Telephone and data sites run on a 48 V supply backed by lead-acid batteries. Their operators need a plug-in rectifier module that turns single-phase mains into isolated DC, shares the load with its neighbours in a shelf and reports to the site monitor. One technician must be able to swap it from the front, without tools, while mains and bus stay live. A failed module must not pull the bus down.

It runs day and night in a closed cabinet. Cool air comes from the front, and nothing may blow or drip on the unit below. We expect 10,000 a year at a middle price: cost matters, but reliability comes first.

The shelf exists. Its sizes are in mm from the guide rail's centreline and the bay's floor, seen from the front. Backplane pins come in three lengths and can be fitted and wired to suit.

| Target or limit | Value |
|---|---|
| Output | 53.5 V, settable 43 to 58 V, 800 W |
| Overvoltage | cut off by 60 V |
| Mains | 220 V; works from 90 to 300 V, half power allowed under 170 V |
| Ride-through, full load | 10 ms |
| Heat, full load | 95 W at most |
| Air | in at up to 50 °C, rise 20 K at most |
| Creepage, mains to output | 6.4 mm |
| Enclosure | IP20 |
| Mass | 2.5 kg at most |
| Push to insert | 80 N at most |
| Hand pull to withstand | 100 N |
| Reach ahead of front rail (door) | 20 mm at most |
| Bay | pitch 90, clear height 131.5; floor rail 14 wide, 4 high |
| Backplane | two 5 x 22-way headers, IEC 61076-4-101 type A, 1 A a contact; middle column 21.4 right, centres 40 (DC, signals) and 100 (mains) up |
| Guide pin | 3.2 diameter, 18.6 right, 70 up |
| Module's mating face | 245.5 behind front rail's face |
| Front rail | 12 high, below floor; M3 nut 20 left, 5.5 down |

The designer's answer:

**Amps, contacts and newtons**

Full power at 53.5 V is 15 A, and I set the current limit at 16.6 A. With about 886 W going in, the worst mains current comes at 170 V: 886 / 170 = 5.2 A. The backplane allows 1 A a contact, so I give each mains pole and earth ten contacts (0.52 A each) and each DC pole 25 (0.66 A each). Six more carry signals. Filling both connectors would be simpler to specify, but at about 0.75 N a contact 220 contacts need 165 N. My 86 need 65 N, and sliding friction adds perhaps 7 N. The unused rows also set the mains groups' nearest contacts 12 and 14 mm apart, centre to centre.

The crest of 300 V mains is 424 V, so a boost stage holds a 425 V bus. A single-switch forward converter with an equal reset winding would put about 850 V on its transistor. Two switches with clamp diodes see only the bus, so 600 V parts do. With 35:13 turns the secondary gives 158 V, and 53.5 V plus about 2 V of drops needs a duty of 0.35. The core must reset, so I stop at 0.47, which even at 58 V lets the bus sag to (58 + 2) / 0.47 × 35 / 13 = 344 V. A 470 µF capacitor gives up ½ × 470 µF × (425² − 344²) = 14.6 J on the way: 17 ms at 850 W, or 14 ms if it is 20% low. A 330 µF one, 20% low, would last 9.7 ms and fail. So would 12 secondary turns: at 58 V the bus could sag only to 372 V, and the 470 µF capacitor, 20% low, would last 9 ms.

**A tall board in a narrow bay**

The connectors stand one above the other. A board flat on the floor would need a second board to reach them, and its area would be about 234 x 76 mm. Upright against the right wall, one board of 234 x 118 mm reaches both connectors and the guide socket and has half as much area again. It stands on nine 10 mm standoffs, with an insulating film on the wall behind.

Board screws, fan plug and baffle then go in from the left. That decides how the case splits. The chassis is the floor, right wall and a narrow top flange; the cover is the top, left wall and rear wall. A tray with two fixed side walls would put a wall in the screwdriver's way.

The floor is folded up into a groove, 15 mm wide and 5 deep inside, which rides on the shelf's rail with 0.5 mm each side. Four ribs make the cover's sliding lands at 130.6 mm, leaving 0.9 mm under the bay's roof. The guide socket's 6.5 mm mouth catches the 3.2 mm pin up to 1.65 mm off centre, more than that play.

**Getting 86 W out**

The semiconductors lose 56 W, the wound parts 18 W and the fan 4.6 W; allowing for the small parts I count 86 W. About 1.2 W of it is the price of the 13th turn, which raises the current in the converter's two transistors by a twelfth. At 50 °C, a 20 K rise needs 86 / (1.09 × 1006 × 0.020) = 3.9 l/s. At the rear, only 50.5 mm lies between the left wall and the connector window, so a 60 mm fan doesn't fit there, and a 40 mm fan has 44% of the area. The 60 mm fan therefore goes in the front panel, behind 69 holes of 5 mm.

It blows at the primary heat sink and boost choke. A folded plastic baffle lies on the sinks' tips, shuts the lane along the left wall and steers the air through the secondary sink. Air leaves through 83 holes of 5 mm at the rear of the left wall and round the connectors. The floor has no vents. I estimate 7 l/s with the 10 mm lane that the pitch leaves, and 5.5 l/s if something covers the side grille.

Both sinks are one aluminium extrusion, 70 mm long, so one die serves both. Their devices sit on silicone pads. The primary sink still counts as live, so I keep 4.5 mm of air from its fins to the transformer core and 4.2 mm from the baffle's screw heads to the left wall.

**Pulling it out live**

A bow handle with room for fingers would stand out well beyond the 20 mm that the door allows. Instead three fingers go through a window, 56 x 24 mm, into a moulded pocket and hook behind a hemmed steel edge. The fan could sit below and the window above, but the connectors' resistance acts about 62 mm above the floor. The hem lies at 52 mm, 10 mm off that line; a window near the top would cock the module in its bay.

The panel's lip stops on the front rail. A bought captive M3 screw enters the rail's nut by 3.3 mm; undone, its spring holds it clear, with the tip inside the panel. Earth pins are longest, and a short late pin breaks first. On a fast pull the power pins part about 7.5 ms after it. Stopped through the controller, the mains current would need about 8.5 ms to die, and they would break its tail. The late pin therefore blocks the drivers of the boost stage and the converter directly, through an optocoupler. At 220 V the boost choke then empties in 600 µH × 5.7 A / (425 − 311 V) = 0.03 ms. A blocking diode and fuses are to keep a failed module off the bus; fuses and optocoupler aren't in the model yet.

**Making and assembling**

At 10,000 a year, progressive dies suit the three sheet parts: 1 mm galvanised steel for chassis and cover, 1.5 mm for the panel. They need relief at the corners and drawn collars where a thread would have too little sheet. The finger pull is moulded in PC-ABS V0. Liner, pads and baffle are cut on steel-rule dies, and the baffle is then folded hot. Fan, magnetics, semiconductors, connectors, captive screw and fasteners are bought.

Standoffs and earth stud are clinched into the chassis and the liner stuck in. Devices go on their sinks in a lead jig; sinks, wound parts and, square to it, the two small boards go on the main board, which is soldered and screwed to the standoffs. The earth lead is bolted to its stud. Then come the front panel with pull and fan, the fan plug, the baffle, and the cover, slid on from the rear.

**Check against the brief**

- Output and mains range: duty is 0.38 even at 58 V; to be tested. The bus clears the 300 V crest by only 1 V, and with ripple and tolerance I estimate 444 V on a 450 V capacitor. Those 6 V are an estimate: before release the tolerance must be worked out, or two capacitors put in series.
- Overvoltage: a separate latch is set at 59.5 V; to be tested. Set above about 56.4 V and with no battery, the module may trip it when recovering from a short. The control loop must cut that overshoot from about 3.1 V to under 1.5 V.
- Ride-through: met by calculation when new, 14 ms at 58 V with the capacitor 20% low, and longer at 53.5 V. If ripple and tolerance also leave the bus at 406 V when the mains fails, ½ × 376 µF × (406² − 344²) = 8.74 J lasts only 10.3 ms at 850 W, which is barely enough; to be tested at 58 V. Aged by a further 20%, it lasts 8.2 ms and misses: C1 must grow to at least 575 µF.
- Heat: 86 W by the loss budget, too near 95 W to count as met on estimates; to be worked out at 170 V, where the input current peaks, and measured.
- Air rise: about 11 K, or 14 K with the side grille covered; to be tested.
- Creepage: the placement separates the two sides; the boards' copper is still to be checked.
- IP20: met, with 5 mm vent holes and gaps of at most 8.7 mm round the connectors and guide socket, against a 12 mm test finger.
- Mass: met at about 2.2 kg (case sheets 1.1, bought parts 0.7, sinks 0.2, boards 0.2).
- Insertion: about 72 N, to be tested.
- Hand pull: to be tested. 100 N midway between flanges 75 mm apart gives 1.9 N·m, about 65 MPa in the hem. The hem stops 16 mm short of the right flange, where 44 N × 16 mm = 0.7 N·m passes into plain sheet; if a 20 mm strip shares it, that is about 95 MPa.
- Reach ahead of the rail: met, 14.5 mm with the screw undone.
- Bay, rail, backplane, guide pin and nut: met by the sizes above; the panel is 81 mm wide and its lip 11 mm deep. The connectors' middle column is 21.4 mm right, centres 40 and 100 up; guide socket 18.6 right, 70 up; screw 20 left, 5.5 down; mating face 245.5 back.
- Load sharing and reporting: not shown; six signal contacts are there, one of them for the late pin; the circuits are to be worked out.
- Life and price: fan and capacitor life at 50 °C and the unit cost are still to be worked out.

Two weak spots remain. The knob is only 7.4 mm across, and 3.3 mm of thread at 0.5 mm a turn takes up to seven turns; a wider knob is to be tried. And ripple and tolerance can leave the bus at 406 V, which the crest passes when the mains is above 287 V. The mains then tops the bus up even with the drivers blocked, and on a fast pull the power pins may break that current. The cure, a bus kept above the crest on two series capacitors, isn't in the model yet. A fast pull at full load is to be tested, at 220 V and at 300 V.

design.py (build123d, millimetres) builds the pieces and their assembly, and ends with product, the parts list, where each made piece names the folder of its shop programs. Its other words: bodies: what moves as one, the first standing still; joins: how the copies of a body hold; joints: a tree, each at 0 in the pose drawn; stops: copies that meet at the end of a range; cables: drawn only; order: each copy with the way it comes from, and how far; show: about six seconds of the product at work; stands: false if it is held, hung or bolted down; mounted: what a wall, door or bench holds; part_of: the larger machine; yearly: how many are made in a year; spec: the ratings, loads, sizes and flows of such a product; tools: tool points with their payload. Part 1 of 2:

FILE: design.py
"""Plug-in telecom rectifier module: 220 V mains to 53.5 V DC, 800 W."""
import math

from build123d import *


# Case: x from its middle, y from its front edge, z from its underside
W, L, H = 80, 245, 130
T, R = 1, 1  # sheet, inner bend radius
PLAY = 0.3  # between the cover's folded edge and the right wall
LEFT, RIGHT = -W / 2, W / 2 - T - PLAY  # outer faces of the side walls
GROOVE_W, GROOVE_H = 16, 6  # rides on the shelf's rail, and keys the module
FLANGE, SKIRT = 11, 10  # the chassis's top flange; the folded edges of cover and floor
REAR = L - 1.5  # outer face of the rear wall
REAR_Z = (2.5, H - 3.5)
WINDOW_X, WINDOW_Z = (11.5, 31.5), 13
RIB_X, RIB_Y, RIB_L, RIB_W, RIB_H = 31, (64, 181), 75, 3.2, 0.6
DIMPLE_X, DIMPLE_Y, DIMPLE_D, DIMPLE_H, DIMPLE_HOLE = 9, (119, 196), 6.6, 0.5, 3.3
TOP_X, TOP_Y = 33.5, (11, 119, 227)  # fixing points in the top; the middle one is empty
LOW_Z, LOW_Y, SIDE_Z, SIDE_Y = 6.5, (30, 119, 227), (24, 96), (7.5, 236.5)  # screws in the walls
M3, M3_CLEAR, CSK_D, CSK_HOLE, COLLAR_H = 3, 3.2, 5.5, 4.2, 1.1
CASE_SCREW_L, CASE_SCREW_HEAD, WASHER_D, WASHER_T = 4, 0.7, 7, 0.5  # thin heads clamp a 1 mm sheet; DIN 137 washers
VENT, VENT_PITCH = 5, 6.5  # holes of both grilles
OUTLET_AT, OUTLET = (225, 68), (24, 106)  # in the left wall, behind the secondary sink
EARTH_AT, M4, STUD_L, NUT_AF, NUT_H, TOOTHED = (-28, 228), 4, 10, 7, 3.2, (8, 4.3, 0.5)  # earth stud in the floor, with a DIN 6797 washer
LUG_HOLE, LUG_B, LUG_T, LUG_L, LUG_TUBE, LUG_INNER, LUG_BARREL = 4.3, 8, 1.6, 18, 4.2, 2.6, 7  # ring terminal of the earth lead
LABEL_T, LABEL, LABEL_AT, SEAL, SEAL_AT = 0.1, (18, 6.5), (-29, 3.75), (14, 10), (-8.5, 22.5)

# Front panel
PANEL_T, PANEL_W, PANEL_Y = 1.5, 81, -2
LIP = 11  # below the floor: stops on the shelf's rail and carries the thumbscrew
WING_Z, WING_Y, RELIEF, WING_NOTCH = (12, 122), 14, 2, 7.5  # folded flanges
FAN_AT, PULL_AT, BOSS_AT = (-5, 96), (-5, 45), (-5, 18.5)  # the pull lies low, so that the module doesn't cock in its bay
FAN_SCREW, FAN_SCREW_HEAD, FAN_SCREW_CLEAR = 4.8, 6.6, 5
PULL_W, PULL_Z, HEM_R, HEM_L = 56, (28, 52), 1.2, 5  # window for three fingers, its upper edge hemmed
PULL, PULL_DEPTH, PULL_WALL, PLATE_W, PLATE_Z = (57, 36), 20, 2, 62, (23, 126)  # the pocket, on a plate that is clamped under the fan
PULL_BOSS, PULL_BOSS_H, PULL_PILOT, DRAFT = 9.8, 10, 4, 1.5

# Captive thumbscrew, M3 x 0.5 (ISO 261) into the shelf's nut: z outward from the panel's face
LOCK_AT, LOCK_TRAVEL = (-20, -LIP / 2), 3.5  # undone, its tip lies inside the panel; done up, it has 3.3 in the nut
FERRULE_D, FERRULE_L, KNOB_D, KNOB_Z = 5.6, 7, 7.4, (6.5, 13)
KNURL_TEETH, KNURL = 24, 0.3  # straight knurl
FERRULE_SHANK, FLARE, LOCK_TIP, LOCK_LEAD, LOCK_FLOAT = 5, 0.4, -1.3, 0.8, 0.5  # a lead point and radial float find the nut

# Main board, upright on the right wall: u from its rear edge forward, v upward
BOARD, BOARD_T, BOARD_Y, BOARD_Z = (234, 118), 1.6, 236, 8
STANDOFF_D, STANDOFF_L = 4.2, 10  # self-clinching, M3
LINER_T, LINER_HOLE, LINER_Y, LINER_Z = 0.5, 4.6, (15, 229), (4, 126)  # insulates the board from the wall
MOUNTS = [(18, 7), (18, 112), (92, 7), (125, 112), (215, 14), (206, 112), (16, 68), (101, 63), (211, 51)]
SINKS = [(165, 70), (60, 53)]  # primary and secondary heat sink
SINK_L, SINK_H, SINK_W, SPINE, STEM, FIN, FIN_PITCH, FINS = 70, 58, 28, 6, 3, 1.5, 4.75, 7
SINK_FEET, SINK_TAP, TIP_TAP, SEATS, SEAT_PITCH, SEAT_H = (-29, 29), 10, 7.5, 7, 8.75, 19  # the seats are used from either face in turn
PAD_T, CREEPAGE, LEAD_OUT, LEAD_L = 0.3, 2.5, 4, 3.5  # one pad to a face, standing out round all its devices
TO247, TO247_FOOT, TO220_TAB = (16, 5, 21), 4, 1.3  # wide, thick, high; the leads are cranked out to LEAD_OUT, for creepage to the sink
CARDS, HEADER_H, HEADER_PITCH, INCH_PITCH = {"Control header": (80, 42), "Drive header": (27, 60)}, 4, 2, 2.54  # the two small boards
BAFFLE_T, BAFFLE_GAP, BAFFLE_HOLE, FLAP_H, TONGUE, CARD_SLOT = 1, 0.5, 4, (12, 31), 12, 3  # its flaps end so high over the board
# Rear receptacles: IEC 61076-4-101 type A, 5 x 22 ways with a key bay; only the rows in use have contacts
HM_PITCH, HM_L, HM_H, HM_DEPTH, HM_NOSE, HM_ROW_A = 2, 50, 11.4, 11.5, L - BOARD_Y, 1.7
HM_ROWS = [*range(1, 12), *range(15, 26)]
MAINS_ROWS, DC_ROWS = (1, 2, 8, 9, 16, 17), (*range(7, 12), *range(15, 20), 25)
GUIDE, GUIDE_W, GUIDE_BORE, GUIDE_MOUTH = 9, 8.5, 3.5, 6.5


def grid(us, vs):
    return [(u, v) for u in us for v in vs]


def row(count, pitch):
    return [(k - (count - 1) / 2) * pitch for k in range(count)]


def honeycomb(wide, high):
    """Places of a grille's holes about its middle, in upright columns."""
    across = VENT_PITCH * math.sqrt(3) / 2
    places = [(i * across, (j + i % 2 / 2) * VENT_PITCH) for i, j in grid(range(-9, 10), range(-9, 10))]
    return [(a, b) for a, b in places if abs(a) < wide / 2 and abs(b) < high / 2]


def tails(rows):
    return [(HM_PITCH * c, HM_PITCH * (13 - r)) for r in rows for c in range(1, 6)]


def seat(sink, number):
    """The place of a device: even seats lie on a sink's upper face, odd ones on its lower."""
    side = (-1) ** number
    return SINKS[sink][0] + row(SEATS, SEAT_PITCH)[number], SINKS[sink][1] + side * (SPINE / 2 + PAD_T), 90 + 90 * side


# The large parts and their leads (hole diameter, places from pin 1 on)
LEADS = {"Mains connector": (0.6, tails(MAINS_ROWS)), "DC connector": (0.6, tails(DC_ROWS) + tails([24])[-1:]), "Guide socket": (2, grid((3, 8), [0])),
         "Mains choke": (1.3, [(u, v) for v in (8, -8) for u in (-7, 7)]), "Boost choke": (1.8, grid((-12, 12), [0])), "Output choke": (2.4, grid((10, -10), [0])),
         "Transformer": (2, grid((18, -18), (-10, 10))), "Bulk capacitor": (2, grid([0], (5, -5))),
         **dict.fromkeys(("Bridge leg", "MOSFET", "Blocking diode"), (1.5, grid(row(3, 5.45), [-LEAD_OUT]))), "Fan header": (1, grid(row(4, 2.5), [0])),
         "Control header": (0.8, grid(row(15, HEADER_PITCH), [0])), "Drive header": (0.8, grid(row(13, HEADER_PITCH), [0])), "Earth pin": (2, [(0, 0)]),
         **dict.fromkeys(("Boost diode", "Output diode"), (1.5, grid(row(2, 10.9), [-LEAD_OUT]))), "Thermostat": (1.1, grid(row(2, 2 * INCH_PITCH), [-LEAD_OUT])),
         **dict.fromkeys(("Green lamp", "Yellow lamp", "Red lamp"), (0.9, grid(row(2, INCH_PITCH), [0])))}
PARTS = {"J1": ("Mains connector", 0, 92, 0), "J2": ("DC connector", 0, 32, 0), "X1": ("Guide socket", 0, 62, 0),
         "J3": ("Control header", 194, 5.2, 0), "J4": ("Drive header", 114, 75, 0), "J5": ("Earth pin", 26, 114, 0),
         "L1": ("Mains choke", 70, 93, 0), "L2": ("Mains choke", 100, 93, 0), "L3": ("Boost choke", 177, 101, 0), "L4": ("Output choke", 76, 27, 0),
         "T1": ("Transformer", 117, 31, 0), "C1": ("Bulk capacitor", 190, 37, 0),
         "D1": ("Bridge leg", *seat(0, 0)), "D14": ("Bridge leg", *seat(0, 2)), "Q1": ("MOSFET", *seat(0, 4)), "D2": ("Boost diode", *seat(0, 6)),
         "Q2": ("MOSFET", *seat(0, 5)), "Q3": ("MOSFET", *seat(0, 3)), "SW1": ("Thermostat", *seat(0, 1)),
         "D3": ("Output diode", *seat(1, 5)), "D4": ("Output diode", *seat(1, 3)), "D5": ("Blocking diode", *seat(1, 1))}
CONTROL_PARTS = {"J2": ("Fan header", -14, 34.5, 0), "D1": ("Green lamp", -36, 8, 180), "D2": ("Yellow lamp", -36, 15, 180), "D3": ("Red lamp", -36, 22, 180)}
DEVICES = [ref for ref in PARTS if ref[0] in "DQ"]
LAMP_BODY, LAMP_D, LAMP_HOLE = (10, 4.6, 5), 3, 4
BUMPER_D, BUMPER_H = 10, 4.5  # carries the control board, over the groove
FAN_SOCKET, FAN_PLUG, PLUG_AT = (12.4, 9, 6), (10.8, 7.5, 4.2), (0, 6.25, 3)  # side entry, from the open left of the case

# Fan, 60 x 25, holes 50 apart
FAN_S = 60  # side of the square frame
FAN_T = 25  # depth of the frame
FAN_P = 50  # pitch of the four screw holes
FAN_HOLE = 4.3  # screw hole
FAN_FL = 4  # thickness of each of the two flanges
FAN_BORE = 57  # air duct's inner diameter
FAN_HUB = 31  # rotor hub's diameter
FAN_BLADES = 7  # blades
FAN_ARMS = 3  # struts that hold the motor
FAN_ARM = 3  # depth of the struts
FAN_WIRE = 1.2  # lead's outer diameter
FAN_LEADS = ("black", "red", "yellow", "blue")  # minus, plus, tachometer, speed

UP, DOWN = (Align.CENTER, Align.CENTER, Align.MIN), (Align.CENTER, Align.CENTER, Align.MAX)
BOARD_X = RIGHT - STANDOFF_L
FRONT = Plane.XZ.offset(-PANEL_Y)
# Middle lines of the folded sheets
CHASSIS_LINE = [(LEFT + 1.5 * T, SKIRT), (LEFT + 1.5 * T, T / 2), (-GROOVE_W / 2, T / 2), (-GROOVE_W / 2, GROOVE_H - T / 2), (GROOVE_W / 2, GROOVE_H - T / 2),
                (GROOVE_W / 2, T / 2), (RIGHT - T / 2, T / 2), (RIGHT - T / 2, H - 1.5 * T), (RIGHT - FLANGE, H - 1.5 * T)]
COVER_LINE = [(W / 2 - T / 2, H - SKIRT), (W / 2 - T / 2, H - T / 2), (LEFT + T / 2, H - T / 2), (LEFT + T / 2, T + R)]
REAR_LINE = [(LEFT + T / 2, REAR - 5), (LEFT + T / 2, REAR - T / 2), (RIGHT - 1.5 * T, REAR - T / 2), (RIGHT - 1.5 * T, REAR - 13)]
PANEL_LINE = [(x, y) for x, ys in ((RIGHT - T - PANEL_T / 2, 1), (LEFT + T + PANEL_T / 2, -1)) for y in (WING_Y, PANEL_Y + PANEL_T / 2)[::ys]]
CORNER_Y = REAR - T - R - 1  # the left corners are cut back to here, clear of the rear wall's bend
NOTCH = (GROOVE_W + 3, GROOVE_H + 0.5)
# Screw places on the outer faces
TOP_SCREWS = [Plane((TOP_X, y, H), z_dir=(0, 0, 1)) for y in TOP_Y]
LOW_SCREWS = [Plane((LEFT, y, LOW_Z), z_dir=(-1, 0, 0)) for y in LOW_Y]
LEFT_SCREWS = [Plane((LEFT, SIDE_Y[0], z), z_dir=(-1, 0, 0)) for z in SIDE_Z]
RIGHT_SCREWS, REAR_SCREWS = ([Plane((RIGHT, y, z), z_dir=(1, 0, 0)) for z in SIDE_Z] for y in SIDE_Y)
STANDOFFS = [Plane((RIGHT, BOARD_Y - u, BOARD_Z + v), z_dir=(-1, 0, 0)) for u, v in MOUNTS]
FAN_HOLES = [(FAN_AT[0] + x, FAN_AT[1] + z) for x, z in grid(row(2, FAN_P), row(2, FAN_P))]
FRONT_SCREWS = [*FAN_HOLES, BOSS_AT]
GRILLE = [(FAN_AT[0] + x, FAN_AT[1] + z) for x, z in honeycomb(FAN_BORE - VENT, FAN_BORE) if math.hypot(x, z) < FAN_BORE / 2]
OUTLETS = [Plane((LEFT, OUTLET_AT[0] + y, OUTLET_AT[1] + z), z_dir=(-1, 0, 0)) for y, z in honeycomb(*OUTLET)]
LAMPS = [(BOARD_X - BOARD_T - v, BOARD_Z + PARTS["J3"][2] - HEADER_PITCH / 2 + LAMP_BODY[2] / 2) for name, u, v, turn in CONTROL_PARTS.values() if "lamp" in name]
HEM_Z = PULL_Z[1] + HEM_R + PANEL_T  # the hem's bend begins here
# The baffle lies on the sinks' tips. A lip shuts the gap to the left wall; two flaps leave the air the way through the secondary sink
TIP_X, SINK_Z = BOARD_X - BOARD_T - SINK_H, BOARD_Z + SINKS[1][1]
BAFFLE_Y = [BOARD_Y - SINKS[0][0] - SINK_L / 2, BOARD_Y - SINKS[1][0] - SINK_L / 2 - 3 * BAFFLE_T]  # its flat part
BAFFLE_Z = (T + BAFFLE_GAP, H - T - BAFFLE_GAP)
BAFFLE_SCREWS = [(BOARD_Y - u - du, BOARD_Z + v) for u, v in SINKS for du in SINK_FEET][:2] + [(BOARD_Y - SINKS[1][0] - SINK_FEET[1], SINK_Z)]
BAFFLE_SLOT = (BOARD_Y - PARTS["J4"][1], BOARD_Z + PARTS["J4"][2] - HEADER_PITCH / 2 - BOARD_T / 2)  # steadies the drive board
FOLDS = [([(TIP_X - BAFFLE_T / 2, y - way * BAFFLE_T), (TIP_X - BAFFLE_T / 2, y + way * 1.5 * BAFFLE_T), (x, y + way * 1.5 * BAFFLE_T)], z) for y, way, x, z in (
    (BAFFLE_Y[0], -1, LEFT + T + BAFFLE_GAP, (SKIRT + BAFFLE_GAP, BAFFLE_Z[1])),
    (BAFFLE_Y[1], 1, TIP_X + SINK_H - FLAP_H[0], (GROOVE_H + BAFFLE_GAP, SINK_Z - SINK_W / 2)),
    (BAFFLE_Y[1], 1, TIP_X + SINK_H - FLAP_H[1], (SINK_Z + SINK_W / 2, BAFFLE_Z[1])))]


def folded(line, t=T, r=R):
    """The section of a sheet that is bent at each corner of its middle line."""
    with BuildSketch() as section:
        with BuildLine():
            FilletPolyline(*line, radius=r + t / 2)
        trace(line_width=t)
    return section.sketch


def countersinks(places):
    with Locations(*places):
        CounterSinkHole(CSK_HOLE / 2, CSK_D / 2, T, 90)


def collars(places, t=T):
    """Drawn and tapped M3 collars in the sheet that lies under the screw places."""
    with Locations(*[p.offset(-T) for p in places]):
        Cylinder((M3 + t) / 2, t + COLLAR_H, align=DOWN)
        Hole(M3 / 2, t + COLLAR_H)


def leads(name):
    hole, places = LEADS[name]
    with Locations(*places):
        Cylinder(hole / 2 - 0.1, LEAD_L, align=DOWN)


def make_chassis():
    with BuildPart() as chassis:
        with BuildSketch(Plane.XZ):
            add(folded(CHASSIS_LINE))
        extrude(amount=-L)
        with Locations((LEFT, CORNER_Y, 0)):
            Box(2 * T + R + 1, L, H, align=Align.MIN, mode=Mode.SUBTRACT)
        with Locations((*EARTH_AT, T)):
            Hole(M4 / 2, T)
        with Locations(*STANDOFFS):
            Hole(STANDOFF_D / 2, T)
        countersinks(RIGHT_SCREWS + REAR_SCREWS)
        collars(TOP_SCREWS + LOW_SCREWS)
    return chassis.part


def make_cover():
    with BuildPart() as cover:
        with BuildSketch(Plane.XZ):
            add(folded(COVER_LINE))
        extrude(amount=-L)
        with Locations((LEFT, CORNER_Y, 0)):
            Box(T, L, H - T - R, align=Align.MIN, mode=Mode.SUBTRACT)
        with BuildSketch(Plane.XY.offset(REAR_Z[0])):
            add(folded(REAR_LINE))
        extrude(amount=REAR_Z[1] - REAR_Z[0])
        with BuildSketch(Plane.XZ.offset(-REAR)):
            with Locations((WINDOW_X[0], WINDOW_Z)):
                Rectangle(WINDOW_X[1] - WINDOW_X[0], H, align=Align.MIN)
            RectangleRounded(NOTCH[0], 2 * NOTCH[1], R + T)
        with Locations((0, 0, REAR_Z[1])):
            below = Box(W, 2 * L, H, align=DOWN, mode=Mode.PRIVATE)
        add(extrude(amount=T, mode=Mode.PRIVATE) & below, mode=Mode.SUBTRACT)
        for depth, mode in ((0, Mode.ADD), (T, Mode.SUBTRACT)):
            with BuildSketch(Plane.XY.offset(H - depth)):
                with Locations(*grid((-RIB_X, RIB_X), RIB_Y)):
                    SlotOverall(RIB_L, RIB_W, rotation=90)
            extrude(amount=RIB_H, taper=45, mode=mode)
            with Locations(*[(DIMPLE_X, y, H - T + depth) for y in DIMPLE_Y]):
                Cone(DIMPLE_D / 2 - DIMPLE_H, DIMPLE_D / 2, DIMPLE_H, align=DOWN, mode=mode)
        with Locations(*[(DIMPLE_X, y, H) for y in DIMPLE_Y]):
            Hole(DIMPLE_HOLE / 2, 2 * T)
        with Locations(*OUTLETS):
            Hole(VENT / 2, T)
        countersinks(TOP_SCREWS + LOW_SCREWS + LEFT_SCREWS)
        collars(REAR_SCREWS)
    return cover.part


def make_front_panel():
    with BuildPart() as panel:
        with BuildSketch(FRONT):
            with Locations((0, (H - LIP) / 2)):
                RectangleRounded(PANEL_W, H + LIP, 2)
            with Locations(*[(x, sum(WING_Z) / 2) for x, y in PANEL_LINE[1:3]]):
                Rectangle(WING_NOTCH, WING_Z[1] - WING_Z[0] + 2 * RELIEF, mode=Mode.SUBTRACT)
        extrude(amount=-PANEL_T)
        with BuildSketch(Plane.XY.offset(WING_Z[0])):
            add(folded(PANEL_LINE, PANEL_T, PANEL_T))
        extrude(amount=WING_Z[1] - WING_Z[0])
        with BuildSketch(FRONT):
            with Locations(*GRILLE):
                Circle(VENT / 2)
            with Locations((PULL_AT[0], PULL_Z[0])):
                RectangleRounded(PULL_W, HEM_Z + 1 - PULL_Z[0], RELIEF, align=(Align.CENTER, Align.MIN))
            with Locations(*LAMPS):
                Circle(LAMP_HOLE / 2)
        extrude(amount=-PANEL_T, mode=Mode.SUBTRACT)
        with BuildSketch(Plane.YZ.offset(PULL_AT[0])):
            with Locations((PANEL_Y + PANEL_T + HEM_R, HEM_Z)):
                Circle(HEM_R + PANEL_T)
                Circle(HEM_R, mode=Mode.SUBTRACT)
                Rectangle(W, HEM_L, align=(Align.CENTER, Align.MIN), mode=Mode.SUBTRACT)
                with GridLocations(2 * HEM_R + PANEL_T, 0, 2, 1):
                    Rectangle(PANEL_T, HEM_L, align=(Align.CENTER, Align.MIN))
        extrude(amount=PULL_W / 2 - RELIEF, both=True)
        with Locations(*[FRONT.location * Pos(*p) for p in FRONT_SCREWS]):
            CounterSinkHole(FAN_SCREW_CLEAR / 2, FAN_SCREW_HEAD / 2, PANEL_T, 90)
        with Locations(Plane((LOCK_AT[0], PANEL_Y + PANEL_T, LOCK_AT[1]), z_dir=(0, 1, 0))):
            CounterSinkHole(FERRULE_SHANK / 2, FERRULE_SHANK / 2 + FLARE, PANEL_T, 90)
        collars(LEFT_SCREWS + RIGHT_SCREWS, PANEL_T)
    return panel.part


def make_finger_pull():
    """x from its middle, y from the case's underside, z from the panel's back."""
    with BuildPart() as pull:
        with BuildSketch():
            with Locations((0, sum(PLATE_Z) / 2)):
                RectangleRounded(PLATE_W, PLATE_Z[1] - PLATE_Z[0], 5)
            with Locations((0, BOSS_AT[1] + 2)):
                SlotCenterToCenter(4, PULL_BOSS + 2, rotation=90)
        extrude(amount=PULL_WALL, taper=DRAFT)
        for wall, mode in ((PULL_WALL, Mode.ADD), (0, Mode.SUBTRACT)):
            with BuildSketch():
                with Locations((0, PULL_AT[1])):
                    RectangleRounded(PULL[0] + 2 * wall, PULL[1] + 2 * wall, 3 + wall)
            extrude(amount=PULL_DEPTH + wall, taper=DRAFT, mode=mode)
            fillet(pull.edges().filter_by_position(Axis.Z, PULL_DEPTH + wall - 0.1, PULL_DEPTH + wall + 0.1), 1 + wall / 2)
        with Locations((0, BOSS_AT[1])):
            Cone(PULL_BOSS / 2, PULL_BOSS / 2 - 0.2, PULL_BOSS_H, align=UP)
            Cone(PULL_PILOT / 2 - 0.1, PULL_PILOT / 2 + 0.1, PULL_BOSS_H, align=UP, mode=Mode.SUBTRACT)
        plate = pull.faces().filter_by_position(Axis.Z, PULL_WALL - 0.1, PULL_WALL + 0.1).filter_by(Plane.XY)[0]
        fillet([edge for root in plate.inner_wires() for edge in root.edges()], 0.4)
        with Locations((0, FAN_AT[1], PULL_WALL)):
            Hole(FAN_BORE / 2 - 1, PULL_WALL)
            with GridLocations(FAN_P, FAN_P, 2, 2):
                Hole(FAN_SCREW_CLEAR / 2, PULL_WALL)
    return pull.part


def make_baffle():
    with BuildPart() as baffle:
        with BuildSketch(Plane.YZ.offset(TIP_X)):
            with Locations((BAFFLE_Y[0], BAFFLE_Z[0])):
                Rectangle(BAFFLE_Y[1] - BAFFLE_Y[0], BAFFLE_Z[1] - BAFFLE_Z[0], align=Align.MIN)
            with Locations(BAFFLE_SCREWS[-1]):
                RectangleRounded(2 * TONGUE, TONGUE, 2)
            with Locations(*BAFFLE_SCREWS):
                Circle(BAFFLE_HOLE / 2, mode=Mode.SUBTRACT)
            with Locations(BAFFLE_SLOT):
                Rectangle(CARDS["Drive header"][0] + 2 * BAFFLE_GAP, CARD_SLOT, mode=Mode.SUBTRACT)
        extrude(amount=-BAFFLE_T)
        for line, (low, high) in FOLDS:
            with BuildSketch(Plane.XY.offset(low)):
                add(folded(line, BAFFLE_T, BAFFLE_T))
            extrude(amount=high - low)
    return baffle.part


def turned(profile):
    with BuildPart() as piece:
        with BuildSketch(Plane.XZ):
            Polygon(*profile, align=None)
        revolve()
    return piece.part


def tube(outer, bore, length):
    with BuildPart() as piece:
        Cylinder(outer / 2, length, align=UP)
        Hole(bore / 2)
    return piece.part

# The two halves of the bought captive screw; its spring and retainer lie inside
def make_ferrule():
    bore, shank = M3 / 2 + LOCK_FLOAT, FERRULE_SHANK / 2
    return turned([(bore, -PANEL_T), (shank + FLARE, -PANEL_T), (shank, FLARE - PANEL_T), (shank, 0), (FERRULE_D / 2, 0), (FERRULE_D / 2, FERRULE_L), (bore, FERRULE_L)])

def make_thumbscrew():
    (low, top), head, bore, knob = KNOB_Z, FERRULE_L + LOCK_TRAVEL, FERRULE_D / 2 + LOCK_FLOAT, KNOB_D / 2
    with BuildPart() as screw:
        add(turned([(0, LOCK_TIP), (M3 / 2 - LOCK_LEAD, LOCK_TIP), (M3 / 2, LOCK_TIP + LOCK_LEAD), (M3 / 2, head), (bore, head), (bore, low),
                    (knob, low), (knob, top - KNURL), (knob - KNURL, top), (0, top)]))
        with Locations((0, 0, low)), PolarLocations(knob, KNURL_TEETH):
            Box(KNURL, KNURL, top - low, rotation=(0, 0, 45), align=UP, mode=Mode.SUBTRACT)
    return screw.part


def make_label():
    with BuildPart() as label:
        with BuildSketch():
            RectangleRounded(*LABEL, 0.8)
        extrude(amount=LABEL_T)
    return label.part


def make_test_seal():
    with BuildPart() as seal:
        with BuildSketch():
            Ellipse(SEAL[0] / 2, SEAL[1] / 2)
        extrude(amount=LABEL_T)
    return seal.part


def make_liner():
    with BuildPart() as liner:
        with BuildSketch():
            with Locations((BOARD_Y - sum(LINER_Y) / 2, sum(LINER_Z) / 2 - BOARD_Z)):
                RectangleRounded(LINER_Y[1] - LINER_Y[0], LINER_Z[1] - LINER_Z[0], 2)
            with Locations(*MOUNTS):
                Circle(LINER_HOLE / 2, mode=Mode.SUBTRACT)
        extrude(amount=LINER_T)
    return liner.part


def make_thermal_pad(devices=3):
    places = row(devices, 2 * SEAT_PITCH)
    with BuildPart() as pad:
        with BuildSketch():
            with Locations((0, TO247_FOOT + TO247[2] / 2 - SEAT_H)):
                RectangleRounded(2 * places[-1] + TO247[0] + 2 * CREEPAGE, TO247[2] + 2 * CREEPAGE, 1)
            with Locations(*grid(places, [0])):
                Circle(M3_CLEAR / 2, mode=Mode.SUBTRACT)
        extrude(amount=PAD_T)
    return pad.part


def make_long_thermal_pad():
    return make_thermal_pad(4)


def sink_section():
    with BuildSketch() as section:
        Rectangle(SPINE, SINK_H - (FINS - 1) * FIN_PITCH, align=(Align.CENTER, Align.MIN))
        Rectangle(STEM, SINK_H, align=(Align.CENTER, Align.MIN))
        with Locations((0, SINK_H)):
            Rectangle(SPINE, 2 * FIN_PITCH + FIN, align=(Align.CENTER, Align.MAX))
        with Locations(*[(0, SINK_H - FIN / 2 - k * FIN_PITCH) for k in range(FINS)]):
            Rectangle(SINK_W, FIN)
        fillet(section.vertices(), 0.5)
    return section.sketch


def make_heat_sink():
    with BuildPart() as sink:
        with BuildSketch(Plane.YZ):
            add(sink_section())
        extrude(amount=SINK_L / 2, both=True)
        with Locations(*[Plane((u, 0, SEAT_H), z_dir=(0, 1, 0)) for u in row(SEATS, SEAT_PITCH)]):
            Hole(M3 / 2, SPINE)
        for z, deep, align in ((0, SINK_TAP, UP), (SINK_H, TIP_TAP, DOWN)):
            with Locations(*[(u, 0, z) for u in SINK_FEET]):
                Cylinder(M3 / 2, deep, align=align, mode=Mode.SUBTRACT)
                Cylinder(1.25, deep + 2, align=align, mode=Mode.SUBTRACT)
    return sink.part


def lead_holes(parts):
    for name, u, v, turn in parts:
        with Locations(Location((u, v), turn)), Locations(*LEADS[name][1]):
            Circle(LEADS[name][0] / 2, mode=Mode.SUBTRACT)


def make_main_board():
    with BuildPart() as board:
        with BuildSketch():
            Rectangle(*BOARD, align=Align.MIN)
            with Locations(*MOUNTS, *[(u + du, v) for u, v in SINKS for du in SINK_FEET]):
                Circle(M3_CLEAR / 2, mode=Mode.SUBTRACT)
            lead_holes(PARTS.values())
        extrude(amount=BOARD_T)
    return board.part


def card(header, *parts):
    with BuildPart() as board:
        with BuildSketch():
            Rectangle(*CARDS[header], align=(Align.CENTER, Align.MIN))
            lead_holes([(header, 0, HEADER_H, 180), *parts])
        extrude(amount=BOARD_T)
    return board.part


def make_control_board():
    return card("Control header", *CONTROL_PARTS.values())


def make_drive_board():
    return card("Drive header")


# Bought parts of the boards: they stand on z = 0, their leads point down
def make_receptacle(name):
    with BuildPart() as receptacle:
        with Locations((-HM_NOSE, -HM_L / 2)):
            Box(HM_NOSE + HM_DEPTH, HM_L, HM_H, align=Align.MIN)
        with BuildSketch(Plane.YZ.offset(-HM_NOSE)):
            with Locations(*[(v, HM_ROW_A + u - HM_PITCH) for u, v in tails(HM_ROWS)]):
                Rectangle(1, 1)
            with Locations((0, HM_H / 2)):
                RectangleRounded(5.2, 8.4, 1)  # key bay
            with Locations(*grid([HM_PITCH * s * (r - 0.5) for s in (-1, 1) for r in range(4, 13, 2)], (0, HM_H))):
                Rectangle(0.4, 1.4)  # slits along both sides
        extrude(amount=6, mode=Mode.SUBTRACT)
        leads(name)
    return receptacle.part


def make_guide_socket():
    with BuildPart() as socket:
        with Locations((0, -GUIDE / 2)):
            Box(HM_DEPTH, GUIDE, GUIDE_W, align=Align.MIN)
        with Locations(((HM_DEPTH - HM_NOSE) / 2, 0, GUIDE_W)):
            Box(HM_NOSE + HM_DEPTH, GUIDE, GUIDE - 0.5)
        with Locations(Plane((-HM_NOSE, 0, GUIDE_W), z_dir=(-1, 0, 0))):
            CounterSinkHole(GUIDE_BORE / 2, GUIDE_MOUTH / 2, 16, 60)
        leads("Guide socket")
    return socket.part


def make_choke(name, d, thick, turn=0):
    with BuildPart() as choke:
        with BuildSketch(Plane.XY.offset(d / 2 + 2)):
            with Locations((d / 3, 0)):
                RectangleRounded(d / 3, thick, d / 8)
        revolve(axis=Axis((0, 0, d / 2 + 2), (0, 1, 0)))
        Box(0.75 * d, thick, 3, align=UP)
        add(choke.part.rotate(Axis.Z, turn), mode=Mode.REPLACE)
        leads(name)
    return choke.part


def make_transformer():
    with BuildPart() as transformer:
        with Locations((0, 0, 4)):
            Box(28, 41, 40, align=UP)  # PQ40/40 core
        with Locations((0, 0, 9)):
            Box(30, 37, 30, align=UP, mode=Mode.SUBTRACT)
            Cylinder(18, 30, align=UP)  # winding
        Box(41, 38, 4, align=UP)
        leads("Transformer")
    return transformer.part


def make_bulk_capacitor():
    with BuildPart() as can:
        Cylinder(15, 50, align=UP)
        fillet(can.edges().filter_by(GeomType.CIRCLE), 1.5)
        leads("Bulk capacitor")
    return can.part


def make_device(name):
    """A power semiconductor, its back on y = 0."""
    with BuildPart() as device:
        with Locations((0, 0, TO247_FOOT)):
            Box(*TO247, align=(Align.CENTER, Align.MAX, Align.MIN))
        with Locations(Plane((0, 0, SEAT_H), z_dir=(0, 1, 0))):
            Hole(1.75)
        with Locations(*LEADS[name][1]):
            Box(1.2, 1.8, 5, align=UP)  # the leads' shoulders
        leads(name)
    return device.part


def make_thermostat():
    """A bimetal switch in a TO-220 case, its back on y = 0."""
    with BuildPart() as thermostat:
        with Locations((0, 0, 6)):
            Box(10.2, 4.5, 9, align=(Align.CENTER, Align.MAX, Align.MIN))
            Box(10.2, TO220_TAB, 16, align=(Align.CENTER, Align.MAX, Align.MIN))
        with Locations(Plane((0, 0, SEAT_H), z_dir=(0, 1, 0))):
            Hole(1.75)
        with Locations(*LEADS["Thermostat"][1]):
            Box(1.3, 0.9, 6, align=UP)  # the leads' shoulders
        leads("Thermostat")
    return thermostat.part


def make_earth_pin():
    with BuildPart() as pin:
        Cylinder(LUG_TUBE / 2, LUG_BARREL, align=UP)
        with Locations((0, 0, LUG_BARREL)):
            Hole(LUG_INNER / 2, LUG_BARREL - 1)
        leads("Earth pin")
    return pin.part


def make_earth_lug():
    end = LUG_L - LUG_B / 2
    with BuildPart() as lug:
        with BuildSketch():
            Circle(LUG_B / 2)
            Rectangle(end - LUG_BARREL, LUG_TUBE, align=(Align.MIN, Align.CENTER))
            Circle(LUG_HOLE / 2, mode=Mode.SUBTRACT)
        extrude(amount=LUG_T)
        with Locations(Plane((end, 0, LUG_TUBE / 2), z_dir=(1, 0, 0))):
            Cylinder(LUG_TUBE / 2, LUG_BARREL, align=DOWN)
            Hole(LUG_INNER / 2, LUG_BARREL - 1)
    return lug.part


def make_toothed_washer():
    with BuildPart() as washer:
        add(tube(*TOOTHED))
        with PolarLocations(TOOTHED[0] / 2, 8):
            Box(1.8, 1.2, TOOTHED[2], align=UP, mode=Mode.SUBTRACT)
    return washer.part


def make_earth_stud():
    return turned([(0, 0), (M4 / 2, 0), (M4 / 2, STUD_L - 0.48), (M4 / 2 - 0.45, STUD_L), (0, STUD_L)])


def make_earth_nut():
    with BuildPart() as nut:
        with BuildSketch():
            RegularPolygon(NUT_AF / 2, 6, major_radius=False)
            Circle(M4 / 2, mode=Mode.SUBTRACT)
        extrude(amount=NUT_H)
    return nut.part


def make_lamp():
    with BuildPart() as lamp:
        Box(*LAMP_BODY, align=UP)
        with Locations(Plane((LAMP_BODY[0] / 2, 0, LAMP_BODY[2] / 2), z_dir=(1, 0, 0))):
            Cylinder(LAMP_D / 2, 3.5, align=UP)
        fillet(lamp.edges().sort_by(Axis.X)[-1], 1.2)
        leads("Red lamp")
    return lamp.part


def make_card_header(name):
    with BuildPart() as header:
        Box(len(LEADS[name][1]) * HEADER_PITCH, HEADER_PITCH, HEADER_H + 1.5, align=UP)
        with Locations(*[Plane((u, -HEADER_PITCH / 2, HEADER_H), z_dir=(0, -1, 0)) for u, v in LEADS[name][1]]):
            Cylinder(0.3, 3, align=UP)
        leads(name)
    return header.part


def make_fan_header():
    with BuildPart() as header:
        with Locations((0, 3)):
            Box(*FAN_SOCKET, align=UP)
        with Locations(PLUG_AT):
            Box(*FAN_PLUG, mode=Mode.SUBTRACT)
        leads("Fan header")
    return header.part


def make_fan_plug():
    with BuildPart() as plug:
        Box(*FAN_PLUG[:2], FAN_PLUG[2] + 0.05)  # a friction fit in its header
    return plug.part


def make_bumper():
    with BuildPart() as bumper:
        Cone(BUMPER_D / 2 - 0.8, BUMPER_D / 2, BUMPER_H, align=DOWN)
    return bumper.part


def make_screw(d, length, head):
    """Cross-head screw; head is its outline from the shank to the crown."""
    top = head[-1][1]
    with BuildPart() as screw:
        add(turned([(0, -length), (d / 2 - 0.35, -length), (d / 2, 0.35 - length), *head, (0, top)]))
        with BuildSketch(Plane.XY.offset(top)):
            Rectangle(3.2, 0.8)
            Rectangle(0.8, 3.2)
        with BuildSketch(Plane.XY.offset(top - 1.6)):
            Rectangle(1.2, 0.6)
            Rectangle(0.6, 1.2)
        loft(mode=Mode.SUBTRACT)
    return screw.part


def make_countersunk_screw(d, length, head, depth):
    """Its head is undercut for thin sheet."""
    return make_screw(d, length, [(d / 2, -depth), (head / 2 - depth, -depth), (head / 2, 0)])


def make_fan_frame():
    with BuildPart() as frame:
        with BuildSketch(Plane.XY, Plane.XY.offset(FAN_T - FAN_FL)):
            RectangleRounded(FAN_S, FAN_S, (FAN_S - FAN_P) * 0.42)
        extrude(amount=FAN_FL)
        with Locations((0, 0, FAN_T / 2)):
            Cylinder(FAN_S / 2 - 0.2, FAN_T)
            Cylinder(FAN_BORE / 2, FAN_T, mode=Mode.SUBTRACT)
        with Locations((0, 0, FAN_ARM / 2)):
            Cylinder(FAN_HUB / 2, FAN_ARM)  # motor's base, with the circuit board inside
        reach = (FAN_BORE + 1 - FAN_HUB) / 2 + 1
        for k in range(FAN_ARMS):
            with Locations(Location((0, 0, 0), (0, 0, 360 / FAN_ARMS * k - 90)) * Location((FAN_HUB / 2 - 1 + reach / 2, 0, FAN_ARM / 2))):
                Box(reach, (len(FAN_LEADS) if k == 0 else 2) * FAN_WIRE + 1.4, FAN_ARM)
        with Locations(*[(x, y, FAN_T / 2) for x in (-FAN_P / 2, FAN_P / 2) for y in (-FAN_P / 2, FAN_P / 2)]):
            Cylinder(FAN_HOLE / 2, FAN_T, mode=Mode.SUBTRACT)
        with Locations((0, -FAN_HUB / 2 + 1 - FAN_S / 2, FAN_WIRE / 2)):
            Box(len(FAN_LEADS) * FAN_WIRE + 0.1, FAN_S, FAN_WIRE + 0.1, mode=Mode.SUBTRACT)  # the leads' channel, out through the flange
    return frame.part


def make_fan_rotor():
    low, high = FAN_ARM + 0.4, FAN_T - 0.5
    tall, tip = high - low - 0.8, FAN_BORE / 2 - 0.012 * FAN_S - 0.1
    with BuildPart() as blade:
        for r, lean in ((FAN_HUB / 2 - 0.6, 48), (tip + 2, 28)):
            c, s = math.cos(math.radians(lean)), math.sin(math.radians(lean))
            half = tall / s / 2 * 0.94
            with BuildSketch(Plane((r, 0, (low + high) / 2), (0, c, s), (1, 0, 0))):
                with BuildLine():
                    ThreePointArc((-half, 0), (0, half * 0.14 + 0.5 + FAN_S / 150), (half, 0))
                    ThreePointArc((half, 0), (0, half * 0.14), (-half, 0))
                make_face()
        loft()
        with Locations((0, 0, (low + high) / 2)):
            Cylinder(tip, high - low, mode=Mode.INTERSECT)
    with BuildPart() as rotor:
        with Locations((0, 0, (low + high) / 2)):
            Cylinder(FAN_HUB / 2, high - low)
        fillet(rotor.edges().group_by(Axis.Z)[-1], FAN_HUB * 0.04)
        for k in range(FAN_BLADES):
            add(blade.part.rotate(Axis.Z, 360 / FAN_BLADES * k))
    return rotor.part


def make_fan_leads():
    start, end = -FAN_HUB / 2 + 0.9, -FAN_S / 2 - 3  # they run on as cables
    with BuildPart() as leads:
        with Locations(*[Location((x, (start + end) / 2, FAN_WIRE / 2), (90, 0, 0)) for x in row(len(FAN_LEADS), FAN_WIRE)]):
            Cylinder(FAN_WIRE / 2 - 0.02, start - end)
    return leads.part


CASE = Pos(0, 0, LIP)
ON_PANEL = CASE * FRONT.location
UNDER_BOARD = CASE * Plane((BOARD_X, BOARD_Y, BOARD_Z), (0, -1, 0), (-1, 0, 0)).location
ON_BOARD = UNDER_BOARD * Pos(0, 0, BOARD_T)
LOCK, FAN = ON_PANEL * Pos(*LOCK_AT), ON_PANEL * Pos(*FAN_AT, -PANEL_T - PULL_WALL - FAN_T)
STUD = CASE * Pos(*EARTH_AT)
LUG = STUD * Pos(0, 0, T + TOOTHED[2]) * Rot(0, 0, -90)


def at(*refs):
    return [ON_BOARD * Location(PARTS[ref][1:3], PARTS[ref][3]) for ref in refs]


def card_place(header):
    return at(header)[0] * Plane((0, -HEADER_PITCH / 2 - BOARD_T, 0), (-1, 0, 0), (0, 1, 0)).location


def on_card(ref):
    name, u, v, turn = CONTROL_PARTS[ref]
    return card_place("J3") * Location((u, v, BOARD_T), (0, 0, turn))


def on_seat(ref, out):
    """The axis of a device's screw, so far out from the device's back."""
    return at(ref)[0] * Pos(0, -out, SEAT_H) * Rot(90, 0, 0)


def on_face(sink, number):
    """The middle of the sink's face on which that seat lies."""
    u, v, turn = seat(sink, number)
    return ON_BOARD * Location((SINKS[sink][0], v), turn) * Pos(0, PAD_T, SEAT_H) * Rot(90, 0, 0)


if __name__ == "__main__":
    case_screw, fan_screw = make_countersunk_screw(M3, CASE_SCREW_L, CSK_D, CASE_SCREW_HEAD), make_countersunk_screw(FAN_SCREW, 10, FAN_SCREW_HEAD, 0.8)
    pan_screw, short_screw = (make_screw(M3, length, [(M3 / 2, 0), (2.8, 0), (2.8, 1.1), (2.4, 1.9), (1.7, 2.4)]) for length in (10, 6))
    standoff, sink, pad, lamp = tube(STANDOFF_D, M3, STANDOFF_L), make_heat_sink(), make_thermal_pad(), make_lamp()
    three_leads, diode, mains_choke = make_device("MOSFET"), make_device("Output diode"), make_choke("Mains choke", 27, 17, 90)
    on_devices, on_mounts = [on_seat(ref, TO247[1]) for ref in DEVICES], [ON_BOARD * Pos(*p) for p in MOUNTS]
    under_sinks = [UNDER_BOARD * Pos(u + du, v) * Rot(180, 0, 0) for u, v in SINKS for du in SINK_FEET]
    on_sheets = [on_seat("SW1", TO220_TAB), *[CASE * Plane((TIP_X - BAFFLE_T, y, z), z_dir=(-1, 0, 0)).location for y, z in BAFFLE_SCREWS]]
    washer, on_washer = tube(WASHER_D, M3_CLEAR, WASHER_T), Pos(0, 0, WASHER_T)
    assembly = Compound(children=[
        CASE * make_chassis(),  # Chassis-1
        CASE * make_cover(),  # Cover-1
        CASE * make_front_panel(),  # Front panel-1
        ON_PANEL * Pos(PULL_AT[0], 0, -PANEL_T) * Rot(0, 180, 0) * make_finger_pull(),  # Finger pull-1
        CASE * make_baffle(),  # Baffle-1
        LOCK * make_ferrule(),  # Ferrule-1
        LOCK * make_thumbscrew(),  # Thumbscrew-1
        FAN * make_fan_frame(),  # Fan frame-1
        FAN * make_fan_rotor(),  # Fan rotor-1
        FAN * make_fan_leads(),  # Fan leads-1
        on_card("J2") * Pos(PLUG_AT) * make_fan_plug(),  # Fan plug-1
        CASE * Pos(*LABEL_AT, H) * make_label(),  # Label-1
        CASE * Pos(*SEAL_AT, H) * make_test_seal(),  # Test seal-1
        UNDER_BOARD * Pos(0, 0, T - STANDOFF_L) * make_liner(),  # Liner-1
        UNDER_BOARD * make_main_board(),  # Main board-1
        card_place("J3") * make_control_board(),  # Control board-1
        card_place("J4") * make_drive_board(),  # Drive board-1
        *[ON_BOARD * Pos(*p) * sink for p in SINKS],  # Heat sink
        on_face(0, 0) * make_long_thermal_pad(),  # Long thermal pad-1
        *[on_face(k, 1) * pad for k in range(len(SINKS))],  # Thermal pad
        at("J1")[0] * make_receptacle("Mains connector"),  # Mains connector-1
        at("J2")[0] * make_receptacle("DC connector"),  # DC connector-1
        at("X1")[0] * make_guide_socket(),  # Guide socket-1
        at("J3")[0] * make_card_header("Control header"),  # Control header-1
        at("J4")[0] * make_card_header("Drive header"),  # Drive header-1
        on_card("J2") * make_fan_header(),  # Fan header-1
        *[p * mains_choke for p in at("L1", "L2")],  # Mains choke
        at("L3")[0] * make_choke("Boost choke", 42, 22),  # Boost choke-1
        at("L4")[0] * make_choke("Output choke", 36, 18),  # Output choke-1
        at("T1")[0] * make_transformer(),  # Transformer-1
        at("C1")[0] * make_bulk_capacitor(),  # Bulk capacitor-1
        *[p * three_leads for p in at("D1", "D14")],  # Bridge leg
        *[p * three_leads for p in at("Q1", "Q2", "Q3")],  # MOSFET
        at("D2")[0] * diode,  # Boost diode-1
        *[p * diode for p in at("D3", "D4")],  # Output diode
        at("D5")[0] * three_leads,  # Blocking diode-1
        at("SW1")[0] * make_thermostat(),  # Thermostat-1
        at("J5")[0] * make_earth_pin(),  # Earth pin-1
        STUD * make_earth_stud(),  # Earth stud-1
        STUD * Pos(0, 0, T) * make_toothed_washer(),  # Toothed washer-1
        LUG * make_earth_lug(),  # Earth lug-1
        LUG * Pos(0, 0, LUG_T) * make_earth_nut(),  # Earth nut-1
        on_card("D1") * lamp,  # Green lamp-1
        on_card("D2") * lamp,  # Yellow lamp-1
        on_card("D3") * lamp,  # Red lamp-1
        *[CASE * p.location * standoff for p in STANDOFFS],  # Standoff
        card_place("J3") * Pos(0, BOARD_X - BOARD_T) * make_bumper(),  # Bumper-1
        *[p * washer for p in on_devices + under_sinks + on_mounts + on_sheets],  # Spring washer
        *[p * on_washer * pan_screw for p in on_mounts],  # Board screw
        *[p * on_washer * pan_screw for p in under_sinks],  # Sink screw
        *[p * on_washer * pan_screw for p in on_devices],  # Device screw
        *[p * on_washer * short_screw for p in on_sheets],  # Short screw
        *[ON_PANEL * Pos(*p) * fan_screw for p in FRONT_SCREWS],  # Panel screw
        *[CASE * p.location * case_screw for p in RIGHT_SCREWS + REAR_SCREWS + TOP_SCREWS[::2] + LOW_SCREWS + LEFT_SCREWS],  # Case screw
    ])


def made(folder, material, finish, **more):
    return {"folder": folder, "material": material, "finish": finish, **more}


def bought(name, material, finish, grams, **more):
    return {"bought": name, "material": material, "finish": finish, "grams": grams, **more}

def thread(d, pitch, start, end):
    return [{"male": True, "d": d, "pitch": pitch, "from": [0, 0, start], "to": [0, 0, end]}]


def copies(name, first, last):
    return [f"{name}-{k}" for k in range(first, last + 1)]


def point(place, x=0, y=0, z=0):
    return list((place * Pos(x, y, z)).position)

GALVANISED, FAN_NAME = "galvanised steel DX51D", "fan 60 x 25 with tachometer and PWM input, 12 V 4.6 W, 65 m3/h 135 Pa"
LOCK_NAME = "captive panel screw M3, spring-loaded, flare-in, knurled knob, float 0.5"
COPY = {ref: f"{part[0]}-{[r for r in PARTS if PARTS[r][0] == part[0]].index(ref) + 1}" for ref, part in PARTS.items()}
ON_CONTROL = ["Control header-1", *(f"{part[0]}-1" for part in CONTROL_PARTS.values())]
AHEAD, BEHIND, ABOVE, BELOW, TO_LEFT, TO_RIGHT = [0, -1, 0], [0, 1, 0], [0, 0, 1], [0, 0, -1], [-1, 0, 0], [1, 0, 0]
LOWERED = [[-FLANGE, 0, 0], [0, 0, H]]  # let down past the top flange, then onto the standoffs


def put(names, way, travel=20):
    return {"put": names, "from": way, "travel": travel}


def face_steps(pad, first, last, way):
    return [put(names, way) for names in ([pad], [COPY[r] for r in DEVICES[first - 1:last]], copies("Spring washer", first, last), copies("Device screw", first, last))]


product = {
    "name": "Plug-in telecom rectifier module, 48 V 800 W",
    "yearly": 10000,
    "pieces": {
        "Chassis": made("chassis", GALVANISED, "zinc steel"),
        "Cover": made("cover", GALVANISED, "zinc steel"),
        "Front panel": made("front_panel", GALVANISED, "zinc steel"),
        "Finger pull": made("finger_pull", "PC-ABS V0", "dark grey plastic"),
        "Baffle": made("baffle", "PC V0", "black plastic"),
        "Label": made("label", "PET", "white plastic"),
        "Test seal": made("test_seal", "PET", "#e0cc10 plastic"),
        "Liner": made("liner", "PC V0", "black plastic"),
        "Main board": made("main_board", "FR4", "green"),
        "Control board": made("control_board", "FR4", "green"),
        "Drive board": made("drive_board", "FR4", "green"),
        "Heat sink": made("heat_sink", "aluminium 6063-T6", "aluminium"),
        "Thermal pad": made("thermal_pad", "silicone", "grey rubber"),
        "Long thermal pad": made("long_thermal_pad", "silicone", "grey rubber"),
        "Ferrule": bought(LOCK_NAME, "steel", "nickel", 0.9),
        "Thumbscrew": bought(LOCK_NAME, "steel", "nickel", 1.7, threads=thread(M3, 0.5, LOCK_TIP, LOCK_TIP + LOCK_TRAVEL), hosted=True),
        "Fan frame": bought(FAN_NAME, "pbt, glass-filled", "black plastic", 48),
        "Fan rotor": bought(FAN_NAME, "pbt, glass-filled, on a steel ring magnet", "dark grey plastic", 32),
        "Fan leads": bought(FAN_NAME, "copper wire in pvc", "red and black plastic", 0.3),
        "Fan plug": bought("crimp plug, 4 ways at 2.5 mm", "PA6 V0", "white plastic", 0.4),
        "Fan header": bought("shrouded side-entry header, 4 ways at 2.5 mm", "PA6 V0", "white plastic", 0.6),
        **{name: bought(f"right-angle pin header, {len(LEADS[name][1])} ways at 2 mm", "PBT-GF30 V0", "black plastic", 1) for name in CARDS},
        "Mains connector": bought("2 mm hard metric receptacle type A, 30 of 110 contacts, 1 A each", "PBT-GF30 V0", "light grey plastic", 12),
        "DC connector": bought("2 mm hard metric receptacle type A, 56 of 110 contacts, 1 A each", "PBT-GF30 V0", "light grey plastic", 14),
        "Guide socket": bought("guide socket for 2 mm backplane connectors, with two solder posts", "PBT-GF30 V0", "#e6dfc0 plastic", 2),
        "Mains choke": bought("common-mode choke 2 x 5 mH 6 A, loss 1 W", "ferrite, enamelled copper", "copper", 35),
        "Boost choke": bought("toroidal choke 600 uH 8 A, loss 5 W", "powder core, enamelled copper", "copper", 130),
        "Output choke": bought("toroidal choke 70 uH 18 A, loss 4 W", "powder core, enamelled copper", "copper", 85),
        "Transformer": bought("ferrite transformer PQ40/40, 35:13 turns, 100 kHz, 4 kV, loss 7 W", "ferrite, enamelled copper", "dark grey plastic", 190),
        "Bulk capacitor": bought("snap-in electrolytic capacitor 470 uF 450 V 105 C, 30 x 50", "aluminium", "#5a3028 plastic", 50),
        "Bridge leg": bought("two rectifier diodes in series, 1200 V 25 A TO-247, loss 3 W", "epoxy", "black plastic", 6),
        "MOSFET": bought("MOSFET 600 V 30 A TO-247, loss 7.6 W at most", "epoxy", "black plastic", 6),
        "Boost diode": bought("SiC diode 1200 V 10 A TO-247-2, loss 4 W", "epoxy", "black plastic", 6),
        "Output diode": bought("ultrafast diode 400 V 30 A TO-247-2, loss 8 W", "epoxy", "black plastic", 6),
        "Blocking diode": bought("Schottky pair, common cathode, 100 V 40 A TO-247, loss 8 W", "epoxy", "black plastic", 6),
        "Thermostat": bought("bimetal thermostat TO-220, closes at 110 C", "PPS-GF40, nickel-plated copper", "black plastic", 2),
        "Earth pin": bought("crimp pin terminal 2.5 mm2 for circuit boards", "copper, tinned", "tin", 0.6),
        "Earth lug": bought("bare ring terminal 2.5 mm2, M4", "copper, tinned", "tin", 1.2),
        "Toothed washer": bought("toothed lock washer DIN 6797 A, M4", "spring steel", "zinc steel", 0.1),
        "Earth stud": {"bought": "STUD M4x10"},
        "Earth nut": {"bought": "ISO4032 M4"},
        **{f"{c} lamp": bought(f"LED 3 mm {c.lower()} in right-angle holder", "epoxy", f"{c.lower()} plastic", 0.3) for c in ("Green", "Yellow", "Red")},
        "Standoff": {"bought": "STANDOFF M3x10"},
        "Bumper": {"bought": "FOOT 10x4.5"},
        "Spring washer": {"bought": "DIN137 M3"},
        **{f"{use} screw": {"bought": "ISO7045 M3x10"} for use in ("Board", "Sink", "Device")},
        "Short screw": {"bought": "ISO7045 M3x6"},
        "Panel screw": bought("countersunk cross-head fan screw 4.8 x 10, self-tapping", "steel", "zinc steel", 1.1, threads=thread(FAN_SCREW, -1.6, -0.8, -10)),
        "Case screw": bought("countersunk cross-head screw M3 x 4, thin undercut head, serrated underneath", "steel", "zinc steel", 0.3, threads=thread(M3, 0.5, -CASE_SCREW_HEAD, -CASE_SCREW_L)),
    },
    "bodies": {"case": ["Chassis-1"], "screw": ["Thumbscrew-1"], "rotor": ["Fan rotor-1"]},
